Subject: Heavy load transfer platform for assembly halls

Hello,

We fit out halls for press and machine-tool builders. We need a heavy load transfer platform: low, self-propelled, and worked by one person who walks beside it with a radio control. We would take 20 a year.

It carries 20 t. The load's centre lies on the long centre line, up to 600 mm from the middle. Machines stand on feet of 100 x 100 mm with up to 5 t on each, set down anywhere on the deck. The deck must be at least 2.2 x 3.5 m and no higher than 400 mm, with nothing standing up inside its outline. The whole platform must fit 3 x 5 m and weigh under 4 t empty, because of our cranes.

It has to travel lengthwise and sideways, turn on the spot, and reach 10 m/min. The floors are dry, smooth and sealed, with slopes up to 0.5%. Their coating shows tracks if any rolling wheel presses with more than 10 kN.

Every bay has compressed air at 6 to 7 bar, on hoses for a G1 1/2 connection. Anything on that air must meet ISO 4414. Our chargers are for 48 V, and site rules allow 2.5 kW of motors in total. We need three hours of driving from a charge. If air, power or radio fails, the platform must stop and stay put. If a part that carries the load fails with a machine aboard, we must be able to change it where it stands.

We aim for 60,000 euros each. A steel fabricator will build them. It can't machine a piece longer than 1.5 m, and it has two fitters for assembly.

Could you send us a proposal?

Regards,
Hall equipment purchasing

# The design

**What presses on the floor**

With 4 t of its own the platform weighs 24 t, or 235 kN. At 10 kN a wheel that takes 24 wheels, all steered if it is to go sideways. That is out at this price. The floors are smooth and sealed and every bay has air, so the load floats on air bearings, and wheels only push and steer.

I expect 3.5 t empty, so 231 kN in all, or 58 kN on each of four bearings. They stand 2,400 apart lengthwise and 1,400 across. A load 600 off the middle adds 196 x 0.6 / (2 x 2.4) = 24.5 kN to each near one, which makes 82 kN. The chosen bearing seals on a circle of 752, or 0.444 m², so it needs 1.85 bar. Each has its own regulator of 2 bar and a relief valve at 2.1. Six smaller bearings would also do, but each more costs a regulator, a valve and a pocket in the frame.

Floating lifts the frame by 25. Without air it settles on eight rubber-faced pads. They reach out to the deck's side edges, so a load set down at a side can't tip it.

**Two wheels for every direction**

Fixed wheels driven against each other turn the platform but can't send it sideways. Four steered drives would double the dearest mechanism. Two steered wheels, 3,000 apart on the centre line, do it all. Parallel they give straight or sideways travel; set across and run against each other they spin it on the spot. Steering runs 100 degrees each way.

Film drag of 0.5%, a slope of 0.5% and 0.05 m/s² need 1.15 + 1.15 + 1.2 = 3.5 kN. Two wheels pressed down with 7 kN each pass 2 x 7 x 0.3 = 4.2 kN.

- **Traction:** a wheel of 200 slips at 210 N m. The 750 W motor gives 2.39 x 150 x 0.9 = 320 N m through its 150:1 reducer, which is rated at 330. At 3,000 rpm it runs 12.6 m/min. The drive's current limit must protect the reducer where the grip is better.
- **Steering:** scrubbing on the spot takes about 0.8 x 7,000 x 0.025 = 140 N m. The 400 W motor gives 1.27 x 250 x 0.85 = 270 N m through a 50:1 reducer and a 5:1 gear.

The wheel surrounds its reducer and runs on the reducer's bearings, which are rated for 10.5 kN. The turning motor sweeps a radius of 218, and the channel between the inner webs is 232.5 to each side.

**Steady pressure while the deck rises**

Each drive hangs on an arm, pivoted 700 from the steering axis. A coil spring would lose force as the deck rises by 25, and couldn't be let go to lift the wheel. An air bellows keeps its force and can be vented: 16.5 kN at 5 bar and half the lever gives 8.25 kN at the wheel. The return springs take off 2.2 and the drive's weight adds 0.9, which leaves 7 kN.

Those two coil springs lift the wheel when the bellows is vented. A normally closed valve locks the air in on any stop, so the braked wheels stay down while the frame lands. They then press with about 8.5 kN.

**A frame 350 high that can't be machined**

Wheel, slewing ring and arm reach 287.5 above the floor. The deck's underside is at 335, which leaves room for 30 of wheel lift and the cables.

Rolled beams would lose their lower flange over each bearing's pocket, 925 long. I use a grid of 10 mm S355 webs and ribs under a 15 mm deck, with 12 mm soles. Over the pockets the bearing seats take the place of the lower flange. A 20 mm deck would add 0.39 t and use up nearly all the mass allowance. A foot of 5 t gives an estimated 240 MPa in the deck between webs, against a yield of 355.

All this is laser-cut, which needs no tooling at 20 a year. The ribs and the webs that cross them are halved into each other, so the slots space them. The frame is too long for the builder's machines, so nothing on it relies on machining after welding:

- The bearing's air connection is a nipple that floats 3 up and down and seals by spring and air pressure.
- Slewing ring and pivot sit on the arm. At 0.94 m it still fits a machine, so its seats are ground and bored after welding.

**Changing a bearing or a pad under a load**

Each bearing hangs under an aluminium carrier that slides out sideways on two ledges. On them it sits 5 lower than at work, and still clears the floor by 3 with the frame down on its pads. No jack is needed as long as the loaded frame sags by less than that. The module weighs about 55 kg, a lift for both fitters.

Rest pads screwed on from below could only be changed with the empty frame on stands. So two screws hold each pad through the sole's outer lip, where a spanner reaches them from the side. Eight steel blocks come with the platform, 90 x 240 and 35 high, of which 5 is rubber underneath. The loaded frame floats with its soles 50 off the floor. The blocks are pushed under it on rods, so that no hand goes there, and it is set down on them. They lie flush with the deck's sides, under the end webs and under the ribs 400 from the middle. The pads then hang 35 - 25 = 10 clear and come out sideways. The blocks press on the floor with 231 kN / (8 x 90 x 240) = 1.3 MPa on average, less than the pads.

**Air, power and cables**

The hose meets a self-venting safety coupling, a lockable cock, a filter and a main valve. A manifold then feeds five regulators. A pressure switch ahead of the main valve sits in the stop loop.

Driving takes 2.3 kN x 0.21 m/s = 0.48 kW at the floor, or about 1 kW from the battery with losses and controls. Four lead blocks of 12 V and 120 Ah hold 5.8 kWh. At 60% use that is 3.5 h; 80 Ah would give 2.3. Lithium would save mass that I don't need and cost more. The blocks roll out in a drawer.

Traction cables rise through the slewing ring and lie in a flat spiral on the arm, which takes up the steering. Drives and contactors stand in a closed case in the middle bay, under a flush hatch. The controls are in a box beyond the deck's end, with the lamp tower on its side, so the deck stays clear.

**Order of building**

The frame is welded upside down on its deck and painted. Each drive is built on its arm on the bench, then bolted in. Air panel, power case and pads follow, then the bearing modules, the end box, the battery drawer and, last, the side cover.

**Check against the brief**

- **20 t, 600 off the middle:** the bearings need 1.85 of 2 bar, but the pressure lost between regulator and bearing isn't counted yet and has to be worked out from the air flow. The frame on its pads is estimated at about 200 MPa, to be tested. Little is left for a sideways offset as well.
- **Feet of 5 t:** to be tested, at the hatch and the edges too.
- **Deck:** met, 2.5 x 4.0 m for the 2.2 x 3.5 asked, and 350 high of 400, with nothing above it inside its outline. The tower, 590 high, stands in the way of loads that overhang the right half of the front end.
- **Overall size:** met, 2.53 x 4.42 m of 3 x 5.
- **Mass:** met by estimate, 3.5 t of 4; to be weighed.
- **Wheel load:** met, 7 kN rolling and 8.5 kN on landing, of 10 allowed.
- **Directions and speed:** met, 12.6 m/min for the 10 asked.
- **Slope of 0.5%:** to be tested. Lengthwise the grip has a fifth to spare, so ramps are out. Sideways, with the load 600 off the middle, the nearer wheel takes two thirds of the 3.5 kN, or 2.3, and can pass only 2.1, so the platform must start more gently there.
- **48 V and 2.5 kW:** met, with 2.3 kW of motors.
- **Three hours:** to be tested.
- **Air connection and ISO 4414:** G1 1/2 is met once each hose has the coupling's matching socket, which isn't included; the circuit is still to be assessed and leak tested. Air use depends on the floor, and has to be worked out and then measured there before release.
- **Stop and stay put:** to be tested. The braked wheels hold 4.2 kN, a slope of 1.8%; sideways, with the load 600 off the middle, it is 2.1 / 0.67 = 3.1 kN, or 1.4%.
- **Change under load:** to be tested for the bearings, since the frame's sag under 20 t takes some of the 3 of clearance; that sag must be calculated first. To be tested for the rest pads too: they hang 10 clear, but the blocks hold the loaded frame at other places than the pads do, so its stress and sag on them must be calculated too. A tyre, which doesn't hold the machine up, still needs the empty frame on stands. So do the nipples and hose ends over the bearings, which feed the lift; a way to reach them under a machine must still be designed.
- **Machining up to 1.5 m:** met for every milled, turned or ground piece; the longer plates are only laser-cut and tapped.
- **One operator, two fitters:** the radio receiver is aboard, but use by one person waits for the scanners below. The fitters' hours for 20 a year still have to be worked out.
- **60,000 euros:** not costed; prices for the bought parts and the welding are still needed. Two drives and lead blocks serve it.

One danger and one question to you remain. There is no obstacle sensor, so the operator must watch the path, and can't see past the machine to the far side, where someone could be crushed. Before release, safety scanners must join the stop loop, guarding only the sides toward which the platform moves, so that the operator can walk beside it and reach its reset button. Their range, from the stopping distance, and how they ignore the air hose have to be worked out, and they add to the price. The model still lacks these scanners and the eight steel blocks. At rest the pads press on the floor with 231 kN / (8 x 120 x 160) = 1.5 MPa on average. A foot of 5 t right over one pad, with 4 kN of the frame's own weight, can bring 53 kN / (120 x 160) = 2.8 MPa there. Can the floor's owner confirm both? If not, the pads must be larger.

design.py (build123d, millimetres) builds the pieces and their assembly, and ends with product, the parts list, where each made piece names the folder of its shop programs. Its other words: bodies: what moves as one, the first standing still; joins: how the copies of a body hold; joints: a tree, each at 0 in the pose drawn; stops: copies that meet at the end of a range; couples: gears, screws, belts and cables; rolls: how it runs on the floor; springs: their two ends; cables: drawn only; order: each copy with the way it comes from, and how far; show: about six seconds of the product at work; along: threaded on before the wire is fixed; carries: the load of its use; yearly: how many are made in a year; spec: the ratings, loads, sizes and flows of such a product; drives: what moves each axis; tools: tool points with their payload. Part 1 of 5:

FILE: design.py
"""Air-float heavy load transfer platform, 20 t: four air bearings carry it, two steered wheels move it. Drawn floating."""

import math
from functools import cache

from build123d import *


def circle_of(count, diameter, start=0):
    """Points evenly spaced on a pitch circle."""
    turns = [math.radians(start + 360 * k / count) for k in range(count)]
    return [(diameter / 2 * math.cos(a), diameter / 2 * math.sin(a)) for a in turns]


def grid(xs, ys):
    return [(x, y) for x in xs for y in ys]


def either(*sizes):
    """Each size on both sides of the middle."""
    return [side * size for size in sizes for side in (-1, 1)]


def polar(radius, angle, across=0):
    a = math.radians(angle)
    return (radius * math.cos(a) - across * math.sin(a), radius * math.sin(a) + across * math.cos(a))


# ISO metric threads and ISO 228 pipe threads
PITCH = {3: 0.5, 4: 0.7, 5: 0.8, 6: 1, 8: 1.25, 10: 1.5, 12: 1.75, 16: 2, 24: 3}
CLEAR = {3: 3.4, 4: 4.5, 5: 5.5, 6: 6.6, 8: 9, 10: 11, 12: 13.5, 16: 17.5}
CORE = {3: 2.5, 4: 3.3, 5: 4.2, 6: 5, 8: 6.8, 10: 8.5, 12: 10.2, 16: 14, 24: 21}
G_QUARTER, G_ONE, G_INLET = 13.157, 33.249, 47.803  # G1/4, G1, G1 1/2
PITCH |= {G_QUARTER: 1.337, G_ONE: 2.309, G_INLET: 2.309}
CORE |= {G_QUARTER: 11.8, G_ONE: 30.75}
SUNK = 2.24  # head of ISO 10642 over its thread
LEAD = 0.5  # lead-in chamfer
EDGE_BREAK = 0.4  # on the cut edges that a hand meets
DOWEL, DOWEL_L = 8, 24
DIAMOND_SHANK, DIAMOND_SHANK_L, DIAMOND_H, DIAMOND_LAND = 6, 9, 10, 1.6  # DIN 6321 C with a head of 8
CLINCH_D, STANDOFF_D = 8.7, 7.1  # holes for an M6 clinch nut and an M5 standoff

# Deck and frame
DECK_W, DECK_Z = 2500, 350
DECK_L = 4000
PLATE, WEB, SHEET, THIN, THICK = 12, 10, 3, 2, 20
DECK_T = 15  # a 100 x 100 foot with 5 t on it gives 240 MPa between two webs
GAP = 50  # under the frame, floating
LIFT = 25
RECESS = 50  # the webs stand back under the deck's lip
UNDER, FOOT = DECK_Z - DECK_T, GAP + PLATE
SIDE_X, END_Y = DECK_W / 2 - RECESS, DECK_L / 2 - RECESS
POST, POST_WALL, POST_R = 80, 8, 12
GUARD, GUARD_T = 90, 10
GUARD_SCREW = 55  # from the deck's corner
SLEEVE_D, SLEEVE_L, SLEEVE_FLANGE = 12, GUARD_T - 1, (18, 1.5)  # the screw clamps steel, and squeezes the rubber by 1
REFLECTOR, REFLECTOR_T, REFLECTOR_Z = 76, 1.5, 108
LIFTING_POINTS, LIFTING_THREAD, LIFTING_PLUG_L = grid(either(970), either(1800)), 24, 20  # for swivel hoist rings; flush plugs close them
LIFTING_SPIGOT, LIFTING_BOSS = 50, (80, 25)
HANDLE_PITCH, HANDLE_D, HANDLE_H, HANDLE_THREAD = 120, 12, 42, 14
HANDLE_HOLES = grid(either(HANDLE_PITCH / 2), [0])

# Air bearings and the grid over them
BEARING_X, BEARING_Y = 700, 1200
MODULE, POCKET, SEAT_Z = 915, 925, 100
SEAT_ROOM = 1  # a seat drops in with this gap on each side, between two ribs and into the beam web's step
SEAT_NIB_X, SEAT_NIB_W = 350, 30  # two nibs a side keep the welds' root gaps equal; the fitter dresses them in a tight pocket
BEAM_X = BEARING_X - MODULE / 2  # inner wall of a box beam
CHANNEL = BEAM_X - WEB  # half the room between the box beams
POCKET_IN, POCKET_OUT = BEARING_Y - POCKET / 2, BEARING_Y + POCKET / 2
BAY_Y = 400
RIB_YS = either(BAY_Y, POCKET_IN - WEB / 2, POCKET_OUT + WEB / 2)
SLOT_Z, SLOT_W, SLOT_LEAD = 220, WEB + 1.5, (4, 12)  # ribs and beam webs are halved into each other; plate to EN 10029 may be 0.9 over
WINDOW_Z, WINDOW_H, WINDOW_R = 225, 120, 40
CELL_Y = 560  # middle of the cells on either side of the bays
INNER_WINDOWS = [(0, 220), (-260, 140), (260, 140), (-CELL_Y, 180), (CELL_Y, 180)]
RIB_WINDOW, SUPPLY_HOLE, LIGHTENING = 280, 70, (1000, 130)
PORT = (-230, -250)  # air inlet, from the bearing's middle
HOSE_X = BEARING_X + PORT[0]
PORT_D, PORT_BODY, PORT_H, PORT_BORE, BARB_D = 96, 26, 56, 20, 26
PORT_HOLES = circle_of(3, 80)
PORT_RING, PORT_RING_ROOM, INLET_BOSS = (30, 5), 4, 50  # squeezed 20% once the nipple's face lies on the inlet
INLET_BOSS_HOLE = INLET_BOSS + 3  # the four screws alone place a bearing on its carrier
NIPPLE_FACE, NIPPLE_NOSE, NIPPLE_D, NIPPLE_H, NIPPLE_FLOOR = 46, 56, 62, 25, 8
NIPPLE_FLOAT = 3  # up and down; the seat 0.9 over, the carrier 0.5 under and the ledges' play come to 2.6
NIPPLE_RING, NIPPLE_GROOVE = (57, 3), (57.2, 4)  # squeezed 20%
PORT_SPRING_OD, PORT_SPRING_WIRE, PORT_SPRING_COILS = 40, 3, 2.5
PORT_SPRING_FREE, PORT_SPRING_FITTED = 46, 24  # 105 to 140 N over the float; 1.3 bar behind the nipple adds 270 N
DOVETAIL_MOUTH, DOVETAIL_ANGLE = 4.2, 60  # narrower than the cord, so the ring stays in overhead
BARB_GROOVES, BARB_GROOVE = (35, 44), (24, 3)
HOSE_BORE, HOSE_D, HOSE_GRIP = 25, 31, 28
SEAT_HAND_HOLES, HAND_HOLE = [(-110, -130), (250, -230)], 150  # to the air port, and to the supply hose's loop
CARRIER_T, TONGUE_Y, TONGUE_W = 15, 250, 140
WELD_ROOM = 8  # between the inner web and a carrier or ledge, and between a rib and a carrier
LEDGE_PLAY = 1.2  # the carrier is plate as rolled, up to 0.5 over
LEDGE_TOP, LEDGE_DROP, LEDGE_LAND, LEDGE_RAMP = SEAT_Z - CARRIER_T - LEDGE_PLAY, 5, 24, 40  # a carrier slides in clear of the O-ring; greased ramps lift it home
LANDING_Z = LIFT + LEDGE_DROP + 3  # of a bearing's own pad: on its ledges the module still clears the floor by 3
ELEMENT, ELEMENT_T = 870, 4
ELEMENT_HOLES = grid(either(400), either(400))
ELEMENT_Z = SEAT_Z - CARRIER_T - ELEMENT_T
TORUS_IN, TORUS_OUT, MEMBRANE, TORUS_H = 326, 426, 4, 48
KEEPER_T, KEEPER_R, KEEPER_TOP = 6, 8, 145
KEEPER_HOLES, KEEPER_HANDLES = grid(either(130, 390), [128]), grid(either(110), [90])
TONGUE_HOLES = grid(either(TONGUE_Y), [SEAT_Z - CARRIER_T / 2])
SOLE_LIP, SOLE_NOTCH, TIE_W = 205, (220, 1745), 60
END_PAD_Y = 1810
PAD, PAD_FACE_T = (120, 160), GAP - LIFT - THICK
PAD_X, PAD_HOLES = DECK_W / 2 - PAD[0] / 2, grid([35], either(45))  # under the side webs and out to the deck's edge, so that no load on the deck tips it; the screws stand on the sole's lip, in reach from the side

# Middle bay: four ribs under the load's centre, and a flush hatch over the power plate
DECK_RIB_YS, DECK_RIB_Z = either(150, BAY_Y), 215  # 20 t on 400 x 400 gives 180 MPa in the middle two
HATCH_Y, HATCH, HATCH_R, HATCH_LEDGE = 235, (400, 890), 20, 40
HATCH_HOLES = grid(either(176), [HATCH_Y + y for y in either(130, 340)])
HATCH_EYES, EYE_THREAD, EYE_PLUG_L = grid([0], [HATCH_Y + y for y in either(290)]), 12, 12  # for two DIN 580 eye bolts, by which a hoist lifts its 41 kg; flush plugs close them
SEAL_IN, HATCH_SEAL, HATCH_GROOVE = 9, (6, 4), (8, 2.8)  # the seal runs this far inside the opening; it is squeezed 30% when steel lies on steel

# Side bays
BAY_OPENING, BAY_TOP, BAY_R = 760, 305, 40
LINTEL = (120, UNDER - BAY_TOP, 2 * BAY_Y - WEB)  # from rib to rib; a foot of 5 t on the deck's edge gives 125 MPa in it, and 160 in the deck
COVER = (860, 266)
COVER_Z = (FOOT + UNDER) / 2 - 2
COVER_HOLES = grid(either(412), (90, 200, 310))
PANEL_Y, PANEL_Z, PANEL, PANEL_OPENING = -570, 200, (270, 210), (210, 160)
PANEL_HOLES = grid(either(120), either(90))
BUTTON_HOLE, BUTTON_KEY = 22.5, (3.2, 12.9)  # IEC 60947-5-1 panel controls
BREAKERS_AT, BREAKER_D = grid((-80, 10), [-45]), 12
STOP_AT, KEY_AT, RESET_AT, ISOLATOR_AT, CHARGE_AT = (72, 45), (72, -45), (25, 35), (-35, 35), (-35, -45)
BELLOWS_GAUGE_AT, BLEED_AT = (-35, 35), (-35, -45)  # on the left panel

# End box
BOX_X, BOX_W, BOX_D, BOX_R = 285, 1000, 230, 35
BOX_TOP = 342
BRACKET = (80, 60, 6)
BRACKET_X, BRACKET_L, BRACKET_BOLT = 485, 268, 55
BRACKET_ZS = (-105, 0, 105)
BOX_Y = -END_Y - BRACKET[1] - BOX_D / 2
GASKET_T, GASKET_ROOM, GASKET_W = 5, 3.5, 12
WALL_TOP = BOX_TOP - SHEET - GASKET_ROOM
LID_LIP = 26
LID_HOLES = grid(either(130, 390), [324])
ARC_X, ARC_Z, ARC_RADII, ARC_W, ARC_START = -232, 66, (42, 88, 135), 15, 10
GREY_RIGHT, GREY_TOP, GREY_RETURN = 27, 242, 60
STUDS = grid((-430, -10), (80, 215))  # flush heads
VENT_X, VENT_Z, VENT_RADII, VENT_W = 270, 115, (42, 90), 13
VENT_ARCS = [(8, 8, VENT_W), (50, 8, VENT_W), (76, 28, 7), (122, 8, VENT_W), (164, 8, VENT_W)]  # start, sweep, width
LAMP_D = 16
LAMPS = [(VENT_X + x, VENT_Z + z) for x, z in (polar(VENT_RADII[1], a) for a in (32, 148))]
MAT_T = 5
TOWER_Y, TOWER_OUT, TOWER_Z = -25, 43, 285
TOWER_D, TIER, STEM, STEM_D, TOWER_NECK = 60, 60, 85, 18, 30
TOWER_BRACKET, TOWER_BRACKET_T = (80, 70, 50), 6  # reach, width, height
TOWER_HOLES = grid((TOWER_Y - 22, TOWER_Y + 22), [TOWER_Z + 30])
GLAND_Z, GLAND_D, AERIAL_Z = 200, 16, 280
DUCT, DUCT_HOLE = (195, 296), 50  # where the cables leave the box for the frame

# Inside the end box, from its middle
CONTROL_PLATE, CONTROL_T, STANDOFF_H = (900, 170), 4, 12
CONTROL_Z = GAP + STANDOFF_H + CONTROL_T
CONTROL_HOLES = grid((-435, 60, 435), either(72))
RADIO_AT, RADIO_HOLES = (-375, 0), grid(either(35), either(60))
HORN_AT, HORN_HOLES = (ARC_X, -10), grid(either(35), [30])
BOARD_AT, BOARD, BOARD_T, SPACER_H = (-60, 0), (160, 100), 1.6, 10
BOARD_HOLES = grid([0, *either(BOARD[0] / 2 - 5)], either(BOARD[1] / 2 - 5))
BOARD_PLUGS = dict(supply=(54, 44), can=(20, 44), inputs=(-20, 44), valves=(-54, 44), horn=(-54, -44), tower=(-21, -44), lamps=(21, -44))
RAIL_AT, RAIL_L, RAIL_HOLES = (255, 10), 330, grid(either(155), [0])
TERMINALS_X, RELAY_X, CONVERTER_X = -80, 20, 105  # along the rail

# Drive unit, from the floor under its steering axis, +y toward its pivot
UNIT_Y = 1500
WHEEL_D, WHEEL_W, TYRE_T = 200, 100, 15
AXLE_Z, RIM_R = WHEEL_D / 2, WHEEL_D / 2 - TYRE_T
HUB_WEB, HUB_BORE, HUB_MOUTH, HUB_PILOT = 18, 124, (152, 12), 40
HUB_PCD, HUB_DOWEL_ANGLE = 63, 30
HUB_HOLES, HUB_DOWEL = circle_of(6, HUB_PCD), polar(HUB_PCD / 2, HUB_DOWEL_ANGLE)
RIM_GROOVES, RIM_GROOVE = (-30, 0, 30), (3, 2)  # they key the tyre: width, depth
MOTOR_PLATE_X, FORK_R = 54, 74  # the plate's inner face, and half its width
SHELF_T, SHELF_Y = 40, 70  # from this height over the axle the plate is thicker, for two rows of screws
REDUCER_D, REDUCER_FLANGE, REDUCER_HOLES = 110, (145, 12), circle_of(8, 130, 22.5)
TRACTION_X = MOTOR_PLATE_X + THICK + 2
TRACTION = dict(frame=80, pilot=70, pcd=90, shaft=19, key=6, reach=35, screw=6, flange=8, stator=84, brake=30, encoder=24)
STEERING = dict(frame=60, pilot=50, pcd=70, shaft=14, key=5, reach=30, screw=5, flange=6, stator=68, brake=0, encoder=22)
KEY_L, KEY_PRESS = 20, 0.03  # keyways P9
TRACTION_RATIO, STEERING_RATIO = 150, 50
FORK_Z, FORK_TOP_D, SPIGOT_H = 208, 274, 3
SHELF_SCREWS, SHELF_DOWELS = grid(either(55), [11]) + grid(either(26), [29]), grid(either(26), [9])  # across, and from the inner face
GROOVE_W, GROOVE_Z, CABLE_Y = 24, 215, 6
RISER_D, RISER_WALL, RISER_TOP, RISER_FOOT, RISER_HOLES = 70, 7, 300, (110, 5), grid([0], either(46))
SPIRAL = [(100, 0, 60), (100, 130, 70), (-80, 130, 80), (-80, -70, 80), (145, -70, 110)]  # corners and bend radii of the traction cables on the arm
RING_Z, RING_H, RING_STEP, RACE_D, RING_BORE = FORK_Z + THICK, 35, 5, 212, 140
OUTER_HOLES, INNER_HOLES, RING_DOWELS = circle_of(12, 250, 15), circle_of(12, 175, 15), circle_of(2, 175)
GEAR_MODULE, RING_TEETH, PINION_TEETH, BACKLASH = 3, 100, 20, 0.2
PINION_X = -GEAR_MODULE * (RING_TEETH + PINION_TEETH) / 2
PINION_Z, PINION_W, PINION_BORE, PINION_KEY, PINION_KEY_L = 230, 32, 20, 6, 28
MOUNT_Z, MOUNT_T, MOUNT, MOUNT_PILOT = 212, 14, (80, 156), 60
MOUNT_HOLES, MOUNT_POSTS, POST_D = circle_of(4, 76, 45), grid([0], either(62)), 30
POST_SPIGOT, POST_SEAT = (19.97, 4), (20, 4.5)  # the posts are hollow dowels too: they hold the gears' centre distance within 0.05
STEER_REDUCER_L = 85
STEER_RANGE, CAM_ANGLE, CAM_R, CAM = 100, 30, 171, (50, 50, 4)  # angle to EN 10056; its edge passes 2 under the switch
CAM_W, CAM_SCREW_R, CAM_SCREWS = 32, 130, either(8)
SWITCH_LAG = 8  # a block's edge trips its switch 2 degrees past the range
SWITCH_ANGLE, SWITCH_R, SWITCH_SCREWS = CAM_ANGLE + STEER_RANGE + SWITCH_LAG, CAM_R - CAM[2] / 2, either(14)
SWITCH_LEADS, LEAD_HOLE = [polar(SWITCH_R, a, math.copysign(35, a)) for a in either(SWITCH_ANGLE)], 18

# Preload arm
ARM_Z = RING_Z + RING_STEP + RING_H
FACING, FACING_Y = 0.5, 160  # the head's underside is ground flat after welding, up to here
ARM_LOW = ARM_Z - FACING
ARM_TOP = ARM_LOW + THICK
ARM_W, ARM_HEAD_R, ARM_LOBE, ARM_EYE = 320, 192, (222, 170), RISER_D + 6
PIVOT_Y, PIVOT_Z, PIN_D, BUSH_OD, BUSH_L, BUSH_FLANGE = 700, 200, 40, 44, 26, (53, 2)  # ISO 3547 flanged bush
TUBE_D, TUBE_WALL, TUBE_L = 70, 14, 340
BLOCK_T, BLOCK_H, BLOCK_NOSE = 35, 120, 40
BLOCK_X = TUBE_L / 2 + BUSH_FLANGE[1] + 0.5
BLOCK_BACK = UNIT_Y - POCKET_IN - PIVOT_Y
BLOCK_SCREWS = either(40)
WHEEL_UP, WHEEL_DOWN = LIFT + 5, 24
ARM_UP, ARM_LANDED, ARM_DOWN = (round(math.degrees(math.asin(s / PIVOT_Y)), 2) for s in (WHEEL_UP, LIFT, WHEEL_DOWN))
CHEEK_X, CHEEK_START, CHEEK_R = 140, 170, 50
BELLOWS_Y, BELLOWS_D, PISTON_D, BELLOWS_Z, BELLOWS_PAD = 350, 250, 165, 200, (160, THICK)
BELLOWS_HOLES = grid(either(45), [0])
SPRING_X, SPRING_OD, SPRING_WIRE, SPRING_COILS, SPRING_FREE = 185, 60, 9, 12, 220
SPRING_Z, SPRING_SEAT = 100, (64, 8)
BOSS_D, BOSS_Z, GUIDE_D, GUIDE_NECK, GUIDE_STEP_Z = 46, 303.6, 38, 26, 255.1
GUIDE_STUD, GUIDE_RELIEF, GUIDE_FLATS, GUIDE_THREAD = 26, (13, 4), (32, 16), 76  # a stud for the boss; the hanger bolt is 7 in this thread before it meets the free spring, even on the lower stop
GUIDE_PLAY = 2  # a side, in the arm's slots
CLAMP_X, CLAMP_Y, CLAMP_HOLES = 122, 540, grid(either(27), [0])
LANE_H, TRACTION_LANES, STEERING_LANES = 6, [(7, 10), (-7, 7)], [(13, 4.5), (7, 4.5), (-2, 8), (-12, 7)]  # place and diameter of each cable
SHIELD_X, SHIELD_Y = (131, 159), (BELLOWS_Y - 95, BELLOWS_Y + 95)  # a shield holds each side's cables past the bellows and the upper stop
SHIELD_HOLES = grid([123], [BELLOWS_Y + y for y in either(86)])
TRACTION_SLOTS, STEERING_SLOTS = [(151, 0), (139, 0)], [(-136, 2.5), (-136, -2.5), (-144, 0), (-153, 0)]  # each cable's place in it, and its height over the lane
FENCE_X, FENCE_Y, FENCE_W, FENCE_T, FENCE_R, FENCE_END = (-135, 173), (-130, 215), 14, 8, 107, 110  # outside sizes; it keeps the spiral on the arm
FENCE_HOLES = [*grid([FENCE_X[1] - FENCE_W / 2], (0, 235)), (FENCE_X[0] + FENCE_W / 2, 0), (60, FENCE_Y[1] - FENCE_W / 2)]
CABLE_HOLES = grid(either(CLAMP_X), [ARM_TOP + LANE_H])
AIR_HOLE = (0, 130)
CLEAT_SPAN = 180  # the middle two cleats hold the cables up beside the front arm's upper stop
CLEAT_YS, CLEAT_Z = (-1400, *[BELLOWS_Y - UNIT_Y + y for y in either(CLEAT_SPAN / 2)], -900), UNDER - 44

# Power plate in the middle bay
POWER_PLATE, POWER_T = (2 * CHANNEL, 1400), 5
POWER_HOLES = grid(either(218), either(220, 660))
HOOD_Y, HOOD = 270, (320, 732, 155)  # welded tight to the plate, which makes a closed case for the power gear
HOOD_YS, HOOD_OPENING = [HOOD_Y + y for y in (-250, 0, 250)], (256, 180)  # each lies under the hatch, clear of the ribs
HOOD_LID, HOOD_LID_HOLES = (300, 224), grid((-139, 0, 139), either(101))
HOOD_GASKET_T, HOOD_GASKET_ROOM = 6, 4  # a lid seats on its standoffs, and squeezes the foam by 33%
DRIVE_YS, DRIVE_HOLES, DRIVE_H = HOOD_YS[::2], grid(either(110), either(65)), 55
MOTOR_PLUGS, SUPPLY_PLUGS = grid((88, 56, 8, -24, -56, -88), [-50]), grid((-75, -45, 45, 75), [50])
CONTACTORS, CONTACTOR_HOLES, CONTACTOR_H = grid([-74], [HOOD_Y + y for y in either(65)]), grid(either(42), [0]), 70
PRECHARGE_AT, STRIP_AT, BUS_AT = grid((-74, 8, 84), [HOOD_Y])
BUS_HOLES = STRIP_HOLES = grid([0], either(70))
END_GLAND_Z = 125  # over the plate
END_GLANDS, SIDE_GLANDS = [(x, END_GLAND_Z) for x, _ in MOTOR_PLUGS], [(217, 130), (284, 130), (145, 90)]  # motors; plus, minus and the power trunk

# Battery in the right bay
BATTERY = (407, 174, 200)
TERMINAL_X, TERMINAL_H = 165, 10
SLIDE, SLIDE_WALL, SLIDE_HOLES = (450, 76, 19), 2.5, grid(either(55, 175), [0])
SLIDE_X, SLIDE_Z = SIDE_X - SHEET - SLIDE[0] / 2, 110
TRAY_Z, TRAY_BACK, TRAY_W, TRAY_H, TRAY_BACK_H = FOOT + 6, 765, 718, 130, 170
SLIDE_Y, SLIDE_BAR = TRAY_W / 2 + SLIDE[2], (410, 100)
DRAWER_HANDLES = grid(either(280), [230])
BATTERY_X, BATTERY_YS = (TRAY_BACK + SIDE_X) / 2, either(87.5, 262.5)
BUFFER, BUFFER_Z, BUFFER_ROOM = (680, 50, 15), 38, 11  # foam, squeezed 27%
STRAP_W, STRAP_HOLE_Z = 60, 110
SOCKET_AT, SOCKET_HOLES = (270, 200), grid(either(50), [0])
FLOAT_BUSH, FLOAT = (9, 4.2), 2  # the frame's half of the connector floats on two bushes
FUSE_AT, FUSE_HOLES = (0, 200), grid(either(67), [0])

# Air panel in the left bay, along -y
MANIFOLD_X, MANIFOLD_Z, MANIFOLD_T = (-260, 300), (150, 290), 80
GALLERY_Z, GALLERY_OUT, GALLERY_D, OUTLET_Z, WAY_D = 190, 55, 25, 250, 20
BRANCHES, PRELOAD_BRANCH = (150, 50, -50, -150), 250
STATIONS = (*BRANCHES, PRELOAD_BRANCH)
STATION_Z = (GALLERY_Z + OUTLET_Z) / 2
REGULATOR_HOLES, WAY_RING = grid(either(30), either(52)), (22, 2.5)
SANDWICH_T, LOCK_X = 36, 310  # a relief or lock valve lies under each regulator
MANIFOLD_HOLES = grid((-100, 200), (165, 275))
DISTRIBUTOR_Z, DISTRIBUTOR_HOLES, TRUNK_HOLE = 100, grid((-280, 340), [0]), (345, 200)
SUPPLY_X = BEARING_X + WEB / 2 + GALLERY_OUT
INLET_PANEL, INLET_T, INLET_OPENING = (200, 266), 6, 104
INLET_HOLES = grid(either(80), (90, 200, 310))
FILTER_HOLES, FILTER_L, MAIN_VALVE_L = grid(either(36), either(36)), 105, 90
DRAIN_Z, DRAIN_DEPTH = 86, 14
SENSOR_AT = (0, 48, 65)  # the pressure switch stands on the filter's gauge port, ahead of the main valve
INLET_GUARD_X, INLET_GUARD_OUT, INLET_GUARD_NOSE, ANCHOR_D = 130, 220, (130, 270), 30  # they stand 55 beyond the cock's lever and the coupling
HOSE_LOOP, HOSE_LOOP_R = ((SUPPLY_X, 1140), (1245, 1622)), 185  # its slack lets the inlet panel draw out by 280

ADD, CUT = Mode.ADD, Mode.SUBTRACT
BASE = (Align.CENTER, Align.CENTER, Align.MIN)
X, Y, Z = Vector(1, 0, 0), Vector(0, 1, 0), Vector(0, 0, 1)


def facing(at, z, x=None):
    """The place at a point, with the piece's z and x along these ways."""
    return Location(Plane(origin=at, z_dir=z, x_dir=x))


def shifted(points, by):
    return [(x + by[0], y + by[1]) for x, y in points]


def rounds(points, d, z0, z1, mode=ADD, frame=Location()):
    """Cylinders from z0 to z1 at each point of a frame."""
    with Locations(*[frame * Pos(x, y, min(z0, z1)) for x, y in points]):
        Cylinder(d / 2, abs(z1 - z0), align=BASE, mode=mode)


def block(xs, ys, zs, mode=ADD):
    with Locations((min(xs), min(ys), min(zs))):
        Box(max(xs) - min(xs), max(ys) - min(ys), max(zs) - min(zs), align=Align.MIN, mode=mode)


def blind_taps(points, d, depth, frame):
    """Tapped holes into the face that a frame stands on, drilled three pitches deeper."""
    rounds(points, d, -depth, 0, CUT, frame)
    rounds(points, CORE[d], -depth - round(3 * PITCH[d]), 0, CUT, frame)


def sunk_holes(points, d, z):
    """Holes for ISO 10642 screws, through a plate whose face is at z."""
    with Locations(*[(x, y, z) for x, y in points]):
        CounterSinkHole(CLEAR[d] / 2, SUNK * d / 2, depth=z, counter_sink_angle=90)


def break_edges(piece, thickness, size, where=lambda edge: True):
    """Chamfers the cut edges on both faces of a plate or a bent sheet, but for its screw holes. Size 0 leaves the piece as cut."""
    edges = [edge for face in piece.faces() if 2 * face.area > thickness * face.outer_wire().length for edge in face.edges()]
    if size:
        chamfer([edge for edge in edges if edges.count(edge) == 1 and not (edge.is_closed and edge.radius < 15) and where(edge)], size)


def circles(points, d, mode=CUT):
    with Locations(*points):
        Circle(d / 2, mode=mode)


def window(x, y, width, height, radius=0, mode=CUT):
    with Locations((x, y)):
        RectangleRounded(width, height, radius, mode=mode) if radius else Rectangle(width, height, mode=mode)


def span(xs, ys, mode=ADD, radius=0):
    window(sum(xs) / 2, sum(ys) / 2, abs(xs[1] - xs[0]), abs(ys[1] - ys[0]), radius, mode)


def half_section(*points):
    """The (radius, z) outline of a turned piece."""
    with BuildSketch(Plane.XZ) as section:
        Polygon(*points, align=None)
    return section.sketch


def bent_section(plane, points, thickness, radius):
    """A sheet's section along its outer face, through square bends that turn left."""
    corners = [Vector(*p) for p in points]
    lefts = [Z.cross(b - a).normalized() * thickness for a, b in zip(corners, corners[1:])]
    inner = [p + a + b for p, a, b in zip(corners, [Vector(), *lefts], [*lefts, Vector()])]
    with BuildSketch(plane) as section:
        Polygon(*corners, *inner[::-1], align=None)
        for bends, r in ((corners[1:-1], radius + thickness), (inner[1:-1], radius)):
            fillet([section.vertices().sort_by_distance(p)[0] for p in bends], r)
    return section.sketch


def angle_section(width, height, wall):
    with BuildSketch() as section:
        Polygon((0, 0), (width, 0), (width, wall), (wall, wall), (wall, height), (0, height), align=None)
    return section.sketch


def hexagon(across_flats, z):
    with BuildSketch(Plane.XY.offset(z)) as section:
        RegularPolygon(across_flats / 2, 6, major_radius=False)
    return section.sketch


def arc_slots(plane, centre, arcs):
    """Round-ended slots about a centre: radius, start, sweep, width."""
    with BuildSketch(plane) as slots:
        for radius, start, sweep, width in arcs:
            SlotArc(Edge.make_circle(radius, Plane(origin=centre), start, start + sweep), width)
    return slots.sketch


def gear_outline(teeth):
    """Involute teeth of 20 degrees, the first one on +x."""
    pitch = GEAR_MODULE * teeth / 2
    base, tip, root = pitch * math.cos(math.radians(20)), pitch + GEAR_MODULE, pitch - 1.25 * GEAR_MODULE
    involute = lambda r: math.tan(math.acos(base / r)) - math.acos(base / r)
    half = lambda r: math.degrees((math.pi * GEAR_MODULE - BACKLASH) / 4 / pitch + involute(pitch) - involute(max(r, base)))
    start = max(base, root)
    radii = [start + (tip - start) * k / 4 for k in range(5)]
    with BuildLine() as tooth:
        for side in (-1, 1):
            flank = [polar(r, side * half(r)) for r in radii]
            if base > root:
                Spline(*flank)
                Line(polar(root, side * half(root)), flank[0])
            else:
                ThreePointArc(*flank[::2])
        Line(polar(tip, -half(tip)), polar(tip, half(tip)))
        Line(polar(root, half(root)), polar(root, 360 / teeth - half(root)))
    return Face(Wire([edge.rotate(Axis.Z, 360 * k / teeth) for k in range(teeth) for edge in tooth.edges()]))


O = [(0, 0)]

# ---------------------------------------------------------------- Welded frame
# A web is sketched as it stands: along its length, and up from the floor.


@cache
def make_deck(edge=EDGE_BREAK):
    with BuildPart() as deck:
        with BuildSketch():
            Rectangle(DECK_W, DECK_L)
            window(0, HATCH_Y, *HATCH, HATCH_R)
            circles(LIFTING_POINTS, LIFTING_SPIGOT + 0.4)
        extrude(amount=DECK_T)
        break_edges(deck, DECK_T, edge)
    return deck.part


def seal_line(out=0):
    """Width, length and corner radius of the hatch's seal, so far outside its middle line."""
    return (*[size - 2 * (SEAL_IN - out) for size in HATCH], HATCH_R - SEAL_IN + out)


def seal_band(width):
    with BuildSketch() as band:
        window(0, HATCH_Y, *seal_line(width / 2), ADD)
        window(0, HATCH_Y, *seal_line(-width / 2))
    return band.sketch


def hatch_outline():
    with BuildSketch() as outline:
        window(0, HATCH_Y, HATCH[0] - 2, HATCH[1] - 2, HATCH_R - 1, ADD)
    return outline.sketch


@cache
def make_hatch():  # it bears on its frame and on three ribs; its screws lie inside its seal
    with BuildPart() as hatch:
        extrude(hatch_outline(), DECK_T)
        break_edges(hatch, DECK_T, EDGE_BREAK)
        extrude(seal_band(HATCH_GROOVE[0]), HATCH_GROOVE[1], mode=CUT)
        sunk_holes(HATCH_HOLES, 8, DECK_T)
        rounds(HATCH_EYES, EYE_THREAD, 0, DECK_T, CUT)
    return hatch.part


@cache
def make_hatch_seal():
    with BuildPart() as seal:
        extrude(seal_band(HATCH_SEAL[0]), HATCH_SEAL[1])
    return seal.part


@cache
def make_hatch_frame():  # welded tight all round
    with BuildPart() as frame:
        with BuildSketch():
            window(0, HATCH_Y, 2 * CHANNEL, HATCH[1] + 2 * HATCH_LEDGE, mode=ADD)
            window(0, HATCH_Y, *[size - 2 * HATCH_LEDGE for size in HATCH], HATCH_R)
            circles(HATCH_HOLES, 8)
        extrude(amount=PLATE)
    return frame.part


@cache
def make_deck_rib():  # its shoulders carry the hatch's frame
    with BuildPart() as rib:
        with BuildSketch():
            span(either(CHANNEL), (DECK_RIB_Z, UNDER - PLATE))
            span(either(HATCH[0] / 2 - HATCH_LEDGE - 2), (DECK_RIB_Z, UNDER))
        extrude(amount=PLATE)
    return rib.part


@cache
def make_front_web():
    with BuildPart() as web:
        with BuildSketch():
            span(either(DECK_W / 2 - POST), (FOOT, UNDER))
            circles([DUCT], DUCT_HOLE)
            circles(shifted(grid(either(BRACKET_X + BRACKET_BOLT), BRACKET_ZS), (BOX_X, (FOOT + UNDER) / 2)), 10)
        extrude(amount=WEB)
    return web.part


@cache
def make_rear_web():
    with BuildPart() as web:
        with BuildSketch():
            span(either(DECK_W / 2 - POST), (FOOT, UNDER))
            span([SUPPLY_X + x for x in either(INLET_OPENING / 2)], (0, BAY_TOP), CUT, 15)
            circles(shifted(INLET_HOLES, (SUPPLY_X, 0)), 8)
        extrude(amount=WEB)
    return web.part


@cache
def make_side_web():
    with BuildPart() as web:
        with BuildSketch():
            span(either(DECK_L / 2 - POST), (FOOT, UNDER))
            span(either(BAY_OPENING / 2), (0, BAY_TOP), CUT, BAY_R)
            window(PANEL_Y, PANEL_Z, *PANEL_OPENING, 15)
            for y in either(BEARING_Y):
                span((y - POCKET / 2, y + POCKET / 2), (0, SEAT_Z), CUT)
                circles(shifted(KEEPER_HOLES, (y, 0)), 8)
            circles(COVER_HOLES, 8)
            circles(shifted(PANEL_HOLES, (PANEL_Y, PANEL_Z)), 6)
        extrude(amount=WEB)
    return web.part


@cache
def make_lintel():  # carries the deck's edge over a side bay
    with BuildPart() as lintel:
        Box(*LINTEL)
    return lintel.part


@cache
def make_inner_web(edge=EDGE_BREAK):  # its top and ends are welded, and stay square
    with BuildPart() as web:
        with BuildSketch():
            span(either(END_Y - WEB), (FOOT, UNDER))
            for y, length in INNER_WINDOWS:
                window(y, WINDOW_Z, length, WINDOW_H, WINDOW_R)
            circles(grid(CLEAT_YS, [CLEAT_Z]), 6)
        extrude(amount=WEB)
        break_edges(web, WEB, edge, lambda e: e.center().Y < UNDER - WEB and abs(e.center().X) < POCKET_OUT)
    return web.part


def halving(at, mouth):
    """A slot from an edge to the middle, with a flared mouth."""
    w, throat = SLOT_W / 2, mouth + math.copysign(SLOT_LEAD[1], SLOT_Z - mouth)
    flank = [(w, SLOT_Z), (w, throat), (w + SLOT_LEAD[0], mouth)]
    Polygon(*[(at + x, z) for x, z in flank], *[(at - x, z) for x, z in flank[::-1]], align=None, mode=CUT)


def beam_web_outline():
    """The outer web of a box beam: it steps up over the two air bearings."""
    span(either(END_Y - WEB), (FOOT, UNDER))
    for y in either(BEARING_Y):
        span((y - POCKET / 2, y + POCKET / 2), (0, SEAT_Z + WEB), CUT)
    for y in RIB_YS + either(BEARING_Y):
        halving(y, UNDER)
    window(-CELL_Y, WINDOW_Z, 180, WINDOW_H, WINDOW_R)


@cache
def make_right_beam_web():
    with BuildPart() as web:
        with BuildSketch():
            beam_web_outline()
            window(*SOCKET_AT, 60, 40, 10)
            circles(shifted(SOCKET_HOLES, SOCKET_AT), 6)
        extrude(amount=WEB)
    return web.part


@cache
def make_left_beam_web():
    with BuildPart() as web:
        with BuildSketch():
            beam_web_outline()
            circles([*grid(STATIONS, [OUTLET_Z]), TRUNK_HOLE], DUCT_HOLE)
            circles(MANIFOLD_HOLES, 8)
            circles(shifted(DISTRIBUTOR_HOLES, (0, DISTRIBUTOR_Z)), 5)
        extrude(amount=WEB)
    return web.part


def rib_outline(bottom):
    span((BEAM_X, SIDE_X - WEB), (bottom, UNDER))
    halving(BEARING_X, bottom)
    window(HOSE_X, WINDOW_Z, RIB_WINDOW, WINDOW_H, WINDOW_R)
    circles([(SUPPLY_X, GALLERY_Z)], SUPPLY_HOLE)
    circles([(LIGHTENING[0], WINDOW_Z)], LIGHTENING[1])


@cache
def make_rib():
    with BuildPart() as rib:
        with BuildSketch():
            rib_outline(FOOT)
        extrude(amount=WEB)
    return rib.part


@cache
def make_pocket_rib():
    with BuildPart() as rib:
        with BuildSketch():
            rib_outline(SEAT_Z + WEB)
        extrude(amount=WEB)
    return rib.part


@cache
def make_cross_web():  # carries an arm's pivot
    with BuildPart() as web:
        with BuildSketch():
            span(either(CHANNEL), (FOOT, UNDER))
            circles([*CABLE_HOLES, DUCT, AIR_HOLE], DUCT_HOLE)
            circles(shifted(grid(either(BLOCK_X + BLOCK_T / 2), BLOCK_SCREWS), (0, PIVOT_Z)), CLEAR[16])
        extrude(amount=WEB)
    return web.part


@cache
def make_end_sole(edge=EDGE_BREAK):
    with BuildPart() as sole:
        with BuildSketch():
            span(either(DECK_W / 2), (POCKET_OUT, DECK_L / 2))
            span(either(SOLE_NOTCH[0]), (POCKET_OUT - 100, SOLE_NOTCH[1]), CUT, WINDOW_R)
            for side in (-1, 1):  # hand holes
                window(side * 940, END_PAD_Y - 4, 320, 246, 15)
                window(side * (HOSE_X - 20), END_PAD_Y, 280, 160, WINDOW_R)
                circles([(side * x, y) for x, y in shifted(PAD_HOLES, (PAD_X, END_PAD_Y))], CLEAR[10])
        extrude(amount=PLATE)
        break_edges(sole, PLATE, edge)
    return sole.part


@cache
def make_middle_sole(edge=EDGE_BREAK):
    with BuildPart() as sole:
        with BuildSketch():
            span((SOLE_LIP, DECK_W / 2), either(POCKET_IN))
            window(HOSE_X, 0, 240, 480, WINDOW_R)
            for y in either(CELL_Y):
                window(HOSE_X - 20, y, 240, 200, WINDOW_R)
                circles(shifted(PAD_HOLES, (PAD_X, y)), CLEAR[10])
            circles([p for p in POWER_HOLES if p[0] > 0], 8)
        extrude(amount=PLATE)
        break_edges(sole, PLATE, edge)
    return sole.part


@cache
def make_cross_sole(edge=EDGE_BREAK):  # a cross web's bottom flange, which ties the two box beams
    with BuildPart() as sole:
        block(either(SOLE_LIP), (POCKET_IN - TIE_W, POCKET_IN), (0, PLATE))
        break_edges(sole, PLATE, edge)
    return sole.part


@cache
def make_slide_bar():  # carries a slide of the battery drawer; the pair is welded on to a gauge
    with BuildPart() as bar:
        with BuildSketch():
            window(SLIDE_X, FOOT + SLIDE_BAR[1] / 2, *SLIDE_BAR, mode=ADD)
            circles(shifted(SLIDE_HOLES, (SLIDE_X, SLIDE_Z)), 6)
        extrude(amount=PLATE)
    return bar.part


@cache
def make_inlet_guard():  # its eye takes the plant hose's pulling grip and whip check
    low, high = INLET_GUARD_NOSE
    with BuildPart() as guard:
        with BuildSketch() as outline:
            Polygon((0, FOOT), (RECESS, FOOT), (INLET_GUARD_OUT, low), (INLET_GUARD_OUT, high), (RECESS, UNDER), (0, UNDER), align=None)
            fillet(outline.vertices().group_by(Axis.X)[-1], 30)
            circles([(INLET_GUARD_OUT - 1.5 * ANCHOR_D, GALLERY_Z)], ANCHOR_D)
        extrude(amount=PLATE)
    return guard.part


def seat_outline():
    with BuildSketch() as outline:
        span((-MODULE / 2, SIDE_X - WEB - BEARING_X), either(POCKET / 2 - SEAT_ROOM))
        for x in either(SEAT_NIB_X):
            window(x, 0, SEAT_NIB_W, POCKET, mode=ADD)
        circles([PORT], NIPPLE_NOSE + 1)
        circles(SEAT_HAND_HOLES, HAND_HOLE)
    return outline.sketch


@cache
def make_bearing_seat():
    with BuildPart() as seat:
        extrude(seat_outline(), WEB)
        with Locations(*[facing((x, y, 0), -Z) for x, y in shifted(PORT_HOLES, PORT)]):
            CounterSinkHole(CLEAR[6] / 2, SUNK * 6 / 2, depth=WEB, counter_sink_angle=90)
    return seat.part


PORT_DEPTH, PORT_FLOOR, SPRING_POCKET = NIPPLE_H + NIPPLE_FLOAT - WEB, NIPPLE_FLOOR + PORT_SPRING_FITTED - WEB, PORT_SPRING_OD + 2
PORT_OUTSIDE = [(BARB_D / 2 - 2, PORT_H), (BARB_D / 2, PORT_H - 5), (BARB_D / 2, PORT_BODY), (PORT_D / 2, PORT_BODY)]
PORT_INSIDE = [(NIPPLE_D / 2 + 1, 0), (NIPPLE_D / 2, 2.5), (NIPPLE_D / 2, PORT_DEPTH), (SPRING_POCKET / 2, PORT_DEPTH), (SPRING_POCKET / 2, PORT_FLOOR), (PORT_BORE / 2, PORT_FLOOR)]


@cache
def make_air_port():  # screwed on top of the seat: a hose tail above, the nipple's cylinder below
    r, width = BARB_GROOVE[0] / 2, BARB_GROOVE[1]
    with BuildPart() as port:
        revolve(half_section(*PORT_INSIDE, (PORT_BORE / 2, PORT_H), *PORT_OUTSIDE, (PORT_D / 2, 0)), Axis.Z)
        for z in BARB_GROOVES:
            revolve(half_section((r, z), (BARB_D, z), (BARB_D, z + width), (r, z + width)), Axis.Z, mode=CUT)
        rounds(PORT_HOLES, 6, 0, PORT_BODY, CUT)
    return port.part


COLLAR_R, COLLAR_Z = NIPPLE_D / 2 - 0.15, WEB + NIPPLE_FLOAT  # with no carrier under it, the nipple hangs on the seat by its collar
NIPPLE_RING_Z = (COLLAR_Z + NIPPLE_H) / 2
NIPPLE_FOOT = [(NIPPLE_FACE / 2, 0), (NIPPLE_NOSE / 2, NIPPLE_FLOAT), (NIPPLE_NOSE / 2, COLLAR_Z), (COLLAR_R, COLLAR_Z)]
NIPPLE_HEAD = [(COLLAR_R - LEAD, NIPPLE_H), (COLLAR_R, NIPPLE_H - LEAD)]
NIPPLE_POCKET = [(SPRING_POCKET / 2, NIPPLE_H), (SPRING_POCKET / 2, NIPPLE_FLOOR), (PORT_BORE / 2, NIPPLE_FLOOR)]
PORT_RING_R, DOVETAIL_FLOOR = sum(PORT_RING) / 2, round(DOVETAIL_MOUTH + 2 * PORT_RING_ROOM / math.tan(math.radians(DOVETAIL_ANGLE)), 1)
DROP_HOLE = 9  # where the dovetail cutter enters the groove


@cache
def make_port_nipple():  # its spring and the air behind it press its O-ring on the bearing's inlet
    root, (low, high) = NIPPLE_GROOVE[0] / 2, [NIPPLE_RING_Z + z for z in either(NIPPLE_GROOVE[1] / 2)]
    with BuildPart() as nipple:
        revolve(half_section((PORT_BORE / 2, 0), *NIPPLE_FOOT, *NIPPLE_HEAD[::-1], *NIPPLE_POCKET), Axis.Z)
        revolve(half_section((root, low), (NIPPLE_D, low), (NIPPLE_D, high), (root, high)), Axis.Z, mode=CUT)
        groove = [(-DOVETAIL_MOUTH, 0), (DOVETAIL_MOUTH, 0), (DOVETAIL_FLOOR, PORT_RING_ROOM), (-DOVETAIL_FLOOR, PORT_RING_ROOM)]
        revolve(half_section(*[(PORT_RING_R + across / 2, z) for across, z in groove]), Axis.Z, mode=CUT)
        rounds([(-PORT_RING_R, 0)], DROP_HOLE, 0, PORT_RING_ROOM, CUT)
    return nipple.part


@cache
def make_port_spring():
    with BuildPart() as spring:
        rounds(O, PORT_SPRING_OD, 0, PORT_SPRING_FITTED)
        rounds(O, PORT_SPRING_OD - 2 * PORT_SPRING_WIRE, 0, PORT_SPRING_FITTED, CUT)
    return spring.part


@cache
def make_ledge(edge=EDGE_BREAK):  # welded to a gauge from the seat; its lower edges are broken
    inner, outer, low = WELD_ROOM - MODULE / 2, SIDE_X - WEB - BEARING_X, SEAT_Z - CARRIER_T - LEDGE_DROP
    with BuildPart() as ledge:
        with BuildSketch():
            Polygon((inner, FOOT), (outer, FOOT), (outer, low), (inner + LEDGE_LAND + LEDGE_RAMP, low), (inner + LEDGE_LAND, LEDGE_TOP), (inner, LEDGE_TOP), align=None)
        extrude(amount=THICK)
        if edge:
            chamfer(ledge.edges().filter_by(Axis.X).group_by(Axis.Y)[0], edge)
    return ledge.part


POST_H = UNDER - FOOT


@cache
def make_corner_post():
    with BuildPart() as post:
        with BuildSketch():
            RectangleRounded(POST, POST, POST_R)
            RectangleRounded(POST - 2 * POST_WALL, POST - 2 * POST_WALL, POST_R - POST_WALL, mode=CUT)
        extrude(amount=POST_H / 2, both=True)
        inset = POST / 2 - GUARD_SCREW
        for frame in (facing((POST / 2, inset, 0), X), facing((inset, POST / 2, 0), Y)):
            rounds(O, 8, -POST_WALL, 0, CUT, frame)
    return post.part


LIFTING_OUTSIDE = [(LIFTING_SPIGOT / 2 - LEAD, DECK_T), (LIFTING_SPIGOT / 2, DECK_T - LEAD), (LIFTING_SPIGOT / 2, 0), (LIFTING_BOSS[0] / 2, 0)]


@cache
def make_lifting_boss():  # its collar bears under the deck
    r, low = LIFTING_THREAD / 2, -LIFTING_BOSS[1]
    with BuildPart() as boss:
        revolve(half_section((r, DECK_T), *LIFTING_OUTSIDE, (LIFTING_BOSS[0] / 2, low), (r, low)), Axis.Z)
    return boss.part


def ring_section(bore, outside, height, lead=LEAD):
    """A plain ring with its outer edges broken."""
    r, R = bore / 2, outside / 2
    return half_section((r, 0), (R - lead, 0), (R, lead), (R, height - lead), (R - lead, height), (r, height))


BOSS_H, BOSS_FOOT = UNDER - BOSS_Z, (78, 8)
BOSS_OUTSIDE = [(BOSS_D / 2 - LEAD, 0), (BOSS_D / 2, LEAD), (BOSS_D / 2, BOSS_H - BOSS_FOOT[1]), (BOSS_FOOT[0] / 2, BOSS_H - BOSS_FOOT[1])]


@cache
def make_hanger_boss():  # its foot spreads the spring's pull into the deck
    with BuildPart() as boss:
        revolve(half_section((8, 0), *BOSS_OUTSIDE, (BOSS_FOOT[0] / 2, BOSS_H), (8, BOSS_H)), Axis.Z)
    return boss.part


@cache
def make_bellows_pad():
    with BuildPart() as pad:
        with BuildSketch():
            Circle(BELLOWS_PAD[0] / 2)
            circles(O, 16)
        extrude(amount=BELLOWS_PAD[1])
    return pad.part


# ---------------------------------------------------------------- On the frame


@cache
def make_corner_guard():
    with BuildPart() as guard:
        extrude(angle_section(GUARD, GUARD, GUARD_T), (DECK_Z - GAP) / 2, both=True)
        for frame in (facing((GUARD_T + GUARD_SCREW, 0, 0), -Y), facing((0, GUARD_T + GUARD_SCREW, 0), -X)):
            rounds(O, SLEEVE_D, -GUARD_T, 0, CUT, frame)
    return guard.part


@cache
def make_rest_pad():
    with BuildPart() as pad:
        with BuildSketch():
            RectangleRounded(*PAD, 15)
        extrude(amount=THICK)
        rounds(PAD_HOLES, 10, 0, THICK, CUT)
    return pad.part


@cache
def make_pad_face():
    with BuildPart() as face:
        with BuildSketch():
            RectangleRounded(*PAD, 15)
        extrude(amount=PAD_FACE_T)
    return face.part


@cache
def make_carrier():  # slides in on the ledges
    reach = SIDE_X - BEARING_X
    with BuildPart() as carrier:
        with BuildSketch():
            span((WELD_ROOM - MODULE / 2, MODULE / 2), either(POCKET / 2 - WELD_ROOM), radius=5)
            for y in either(TONGUE_Y):
                span((0, reach), (y - TONGUE_W / 2, y + TONGUE_W / 2), radius=10)
            circles([PORT], INLET_BOSS_HOLE)
            circles(ELEMENT_HOLES, 8)
        extrude(amount=CARRIER_T)
        blind_taps(grid(either(TONGUE_Y), [CARRIER_T / 2]), 6, 16, facing((reach, 0, 0), X, Y))
    return carrier.part


def handle_holes(places):
    return [p for at in places for p in shifted(HANDLE_HOLES, at)]


@cache
def make_keeper(edge=EDGE_BREAK):  # closes a bearing's slot and carries the flange on
    with BuildPart() as keeper:
        extrude(bent_section(Plane.XZ, [(0, KEEPER_TOP), (0, GAP), (RECESS, GAP)], KEEPER_T, KEEPER_R), POCKET / 2 - 1, both=True)
        break_edges(keeper, KEEPER_T, edge)
        rounds(KEEPER_HOLES, CLEAR[8], 0, KEEPER_T, CUT, facing((0, 0, 0), X, Y))
        rounds(TONGUE_HOLES + handle_holes(KEEPER_HANDLES), CLEAR[6], 0, KEEPER_T, CUT, facing((0, 0, 0), X, Y))
    return keeper.part


def vented_cover():
    window(0, COVER_Z, *COVER, 10, ADD)
    circles(COVER_HOLES, CLEAR[8])
    with Locations((0, WINDOW_Z)), GridLocations(110, 24, 3, 4):
        SlotOverall(90, 8, mode=CUT)

@cache
def make_side_cover(edge=EDGE_BREAK):  # over the air panel, with two grips
    with BuildPart() as cover:
        with BuildSketch():
            vented_cover()
            with Locations(*grid(either(280), [BAY_TOP - 20])):
                SlotOverall(110, 26, mode=CUT)
        extrude(amount=SHEET)
        break_edges(cover, SHEET, edge)
    return cover.part


@cache
def make_drawer_front(edge=EDGE_BREAK):  # screwed shut in service; with its screws out the drawer, 170 kg, rolls out to its stops with about 30 N
    with BuildPart() as front:
        with BuildSketch():
            vented_cover()
            circles(handle_holes(DRAWER_HANDLES), CLEAR[6])
        extrude(amount=SHEET)
        break_edges(front, SHEET, edge)
    return front.part


@cache
def make_inlet_panel():  # cock, filter and main valve draw out on it
    with BuildPart() as panel:
        with BuildSketch():
            window(0, COVER_Z, *INLET_PANEL, 10, ADD)
            circles([(0, GALLERY_Z)], 52)
            circles([(0, DRAIN_Z)], GLAND_D + 0.2)
            circles(INLET_HOLES + shifted(FILTER_HOLES, (0, GALLERY_Z)), CLEAR[8])
        extrude(amount=INLET_T)
    return panel.part


def button_holes(points):
    """IEC 60947-5-1, with the keyway that keeps a switch from turning."""
    circles(points, BUTTON_HOLE)
    for x, y in points:
        span((x - BUTTON_KEY[0] / 2, x + BUTTON_KEY[0] / 2), (y, y + BUTTON_KEY[1]), CUT)


@cache
def make_switch_panel():
    with BuildPart() as panel:
        with BuildSketch():
            RectangleRounded(*PANEL, 10)
            circles(PANEL_HOLES, CLEAR[6])
            button_holes([STOP_AT, KEY_AT, RESET_AT, ISOLATOR_AT, CHARGE_AT])
            circles(BREAKERS_AT, BREAKER_D + 0.3)
        extrude(amount=SHEET)
    return panel.part


@cache
def make_stop_panel():
    with BuildPart() as panel:
        with BuildSketch():
            RectangleRounded(*PANEL, 10)
            circles(PANEL_HOLES, CLEAR[6])
            button_holes([STOP_AT, BLEED_AT])
            circles([BELLOWS_GAUGE_AT], GLAND_D + 0.2)
        extrude(amount=SHEET)
    return panel.part


@cache
def make_cable_cleat():  # holds the cables in the corner under the deck
    with BuildPart() as cleat:
        with BuildSketch(Plane.YZ):
            Polygon((-10, 0), (14, 0), (14, 27), (41, 27), (41, 31), (10, 31), (10, 6), (-10, 6), align=None)
        extrude(amount=10, both=True)
        rounds(O, CLEAR[6], 0, 6, CUT)
    return cleat.part


# ---------------------------------------------------------------- End box, from the floor under its middle
BOX_FRONT = facing((0, -BOX_D / 2, 0), -Y, X)
BOX_RIGHT = facing((BOX_W / 2, 0, 0), X, Y)
BOX_LEFT = facing((-BOX_W / 2, 0, 0), -X, -Y)
BOX_BACK = facing((0, BOX_D / 2, 0), Y, -X)


def half_round(plane, x, z, radius, below):
    """An arched opening: a half circle on a strip."""
    with BuildSketch(plane) as arch:
        window(x, z - below / 2, 2 * radius, below, mode=ADD)
        circles([(x, z)], 2 * radius, ADD)
        window(x, z - below - radius, 4 * radius, 2 * radius)
    return arch.sketch


@cache
def make_box_wall(edge=EDGE_BREAK):
    w, d = BOX_W / 2, BOX_D / 2
    vents = [(VENT_RADII[0], ARC_START, 180 - 2 * ARC_START, VENT_W), *[(VENT_RADII[1], *arc) for arc in VENT_ARCS]]
    with BuildPart() as wall:
        extrude(bent_section(Plane.XY.offset(GAP), [(-w, d), (-w, -d), (w, -d), (w, d)], SHEET, BOX_R - SHEET), WALL_TOP - GAP, dir=Z)
        extrude(half_round(Plane(BOX_FRONT), ARC_X, ARC_Z + 4, ARC_RADII[-1] + 8, 6), SHEET, dir=Y, mode=CUT)
        extrude(arc_slots(Plane(BOX_FRONT), (VENT_X, VENT_Z), vents), SHEET, dir=Y, mode=CUT)
        break_edges(wall, SHEET, edge)
        for points, d, frame in ((LAMPS, LAMP_D + 0.2, BOX_FRONT), (STUDS, CLEAR[4], BOX_FRONT), (LID_HOLES, CLINCH_D, BOX_FRONT), (TOWER_HOLES, CLINCH_D, BOX_RIGHT),
                                 ([(TOWER_Y, GLAND_Z)], GLAND_D + 0.2, BOX_RIGHT), ([(0, AERIAL_Z)], GLAND_D + 0.2, BOX_LEFT)):
            rounds(points, d, -SHEET, 0, CUT, frame)
    return wall.part


@cache
def make_box_floor():  # floor and back in one
    with BuildPart() as floor:
        extrude(bent_section(Plane.YZ, [(SHEET - BOX_D / 2, GAP), (BOX_D / 2, GAP), (BOX_D / 2, WALL_TOP)], SHEET, SHEET), BOX_W / 2 - SHEET, both=True)
        fillet(floor.edges().filter_by(Axis.Z).group_by(Axis.Y)[0], BOX_R - SHEET)
        rounds(CONTROL_HOLES, STANDOFF_D, GAP, GAP + SHEET, CUT)
        rounds([(BOX_X - DUCT[0], DUCT[1])], DUCT_HOLE, -SHEET, 0, CUT, BOX_BACK)
    return floor.part


@cache
def make_box_bracket():
    with BuildPart() as bracket:
        extrude(angle_section(*BRACKET), BRACKET_L / 2, both=True)
        rounds(grid([BRACKET_BOLT], BRACKET_ZS), CLEAR[10], -BRACKET[2], 0, CUT, facing((0, 0, 0), -Y, X))
    return bracket.part


LID_D = BOX_D + 2 * SHEET + 0.6


@cache
def make_box_lid(edge=EDGE_BREAK):  # bears a foot
    d, low, lip = LID_D / 2, BOX_TOP - LID_LIP, BOX_W / 2 - BOX_R
    with BuildPart() as lid:
        extrude(bent_section(Plane.YZ, [(d, low), (d, BOX_TOP), (-d, BOX_TOP), (-d, low)], SHEET, SHEET), lip, both=True)
        with BuildSketch(Plane.XY.offset(BOX_TOP - SHEET)):
            span(either(lip + 2 * SHEET), either(d - 2 * SHEET))
            for side in (-1, 1):
                span((side * (lip + SHEET), side * BOX_W / 2), either(d), radius=2)
        extrude(amount=SHEET)
        break_edges(lid, SHEET, edge, lambda e: e.bounding_box().size.Z < LEAD)
        rounds(LID_HOLES, CLEAR[6], 0, 2 * SHEET, CUT, BOX_FRONT)
    return lid.part


@cache
def make_lid_gasket():  # squeezed 30%
    with BuildPart() as gasket:
        with BuildSketch() as outline:
            Rectangle(BOX_W, BOX_D)
            fillet(outline.vertices().group_by(Axis.Y)[0], BOX_R)
            RectangleRounded(BOX_W - 2 * GASKET_W, BOX_D - 2 * GASKET_W, BOX_R - GASKET_W, mode=CUT)
        extrude(amount=GASKET_T)
    return gasket.part


@cache
def make_grey_panel(edge=EDGE_BREAK):
    left, front = -BOX_W / 2 - THIN, -BOX_D / 2 - THIN
    arcs = [(r, ARC_START, 180 - 2 * ARC_START, ARC_W) for r in ARC_RADII]
    with BuildPart() as panel:
        extrude(bent_section(Plane.XY.offset(GAP), [(left, front + GREY_RETURN), (left, front), (GREY_RIGHT, front)], THIN, BOX_R), GREY_TOP - GAP, dir=Z)
        extrude(arc_slots(Plane(BOX_FRONT), (ARC_X, ARC_Z), arcs), THIN, dir=-Y, mode=CUT)
        break_edges(panel, THIN, edge)
        rounds(STUDS, 4, 0, THIN, CUT, BOX_FRONT)
    return panel.part


@cache
def make_horn_mat():  # dust filter behind the three arcs
    with BuildPart() as mat:
        extrude(half_round(Plane.XY, 0, 0, ARC_RADII[-1] + 22, 14), MAT_T, dir=Z)
    return mat.part


@cache
def make_vent_mat():  # dust filter behind the broken arcs
    with BuildPart() as mat:
        extrude(half_round(Plane.XY, 0, 0, VENT_RADII[-1] + 24, 14), MAT_T, dir=Z)
        rounds(shifted(LAMPS, (-VENT_X, -VENT_Z)), 26, 0, MAT_T, CUT)
    return mat.part


@cache
def make_tower_bracket():
    (reach, width, height), t = TOWER_BRACKET, TOWER_BRACKET_T
    with BuildPart() as bracket:
        extrude(bent_section(Plane.XZ, [(0, height - t), (0, -t), (reach, -t)], t, 1.5 * t), width / 2, both=True)
        fillet(bracket.edges().filter_by(Axis.Z).group_by(Axis.X)[-1], 20)
        rounds([(TOWER_OUT, 0)], STEM_D + 0.3, -t, 0, CUT)
        rounds(shifted(TOWER_HOLES, (-TOWER_Y, -TOWER_Z)), CLEAR[6], 0, t, CUT, facing((0, 0, 0), X, Y))
    return bracket.part


@cache
def make_control_plate():
    with BuildPart() as plate:
        with BuildSketch():
            RectangleRounded(*CONTROL_PLATE, 8)
            circles(CONTROL_HOLES, CLEAR[5])
            circles(shifted(RADIO_HOLES, RADIO_AT) + shifted(HORN_HOLES, HORN_AT) + shifted(RAIL_HOLES, RAIL_AT), 4)
            circles(shifted(BOARD_HOLES, BOARD_AT), 3)
        extrude(amount=CONTROL_T)
    return plate.part


@cache
def make_control_board():
    with BuildPart() as board:
        with BuildSketch():
            Rectangle(*BOARD)
            circles(BOARD_HOLES, 3.2)
        extrude(amount=BOARD_T)
    return board.part


# ---------------------------------------------------------------- Wheel and fork
# The wheel runs on the reducer's own taper roller bearings, and comes off the open side with six screws.
HUB_CUP = [(HUB_MOUTH[0] / 2, WHEEL_W / 2), (HUB_MOUTH[0] / 2, WHEEL_W / 2 - HUB_MOUTH[1]), (HUB_BORE / 2, WHEEL_W / 2 - HUB_MOUTH[1]), (HUB_BORE / 2, HUB_WEB - WHEEL_W / 2),
           (HUB_PILOT / 2 + LEAD, HUB_WEB - WHEEL_W / 2), (HUB_PILOT / 2, HUB_WEB - WHEEL_W / 2 - LEAD), (HUB_PILOT / 2, -WHEEL_W / 2)]
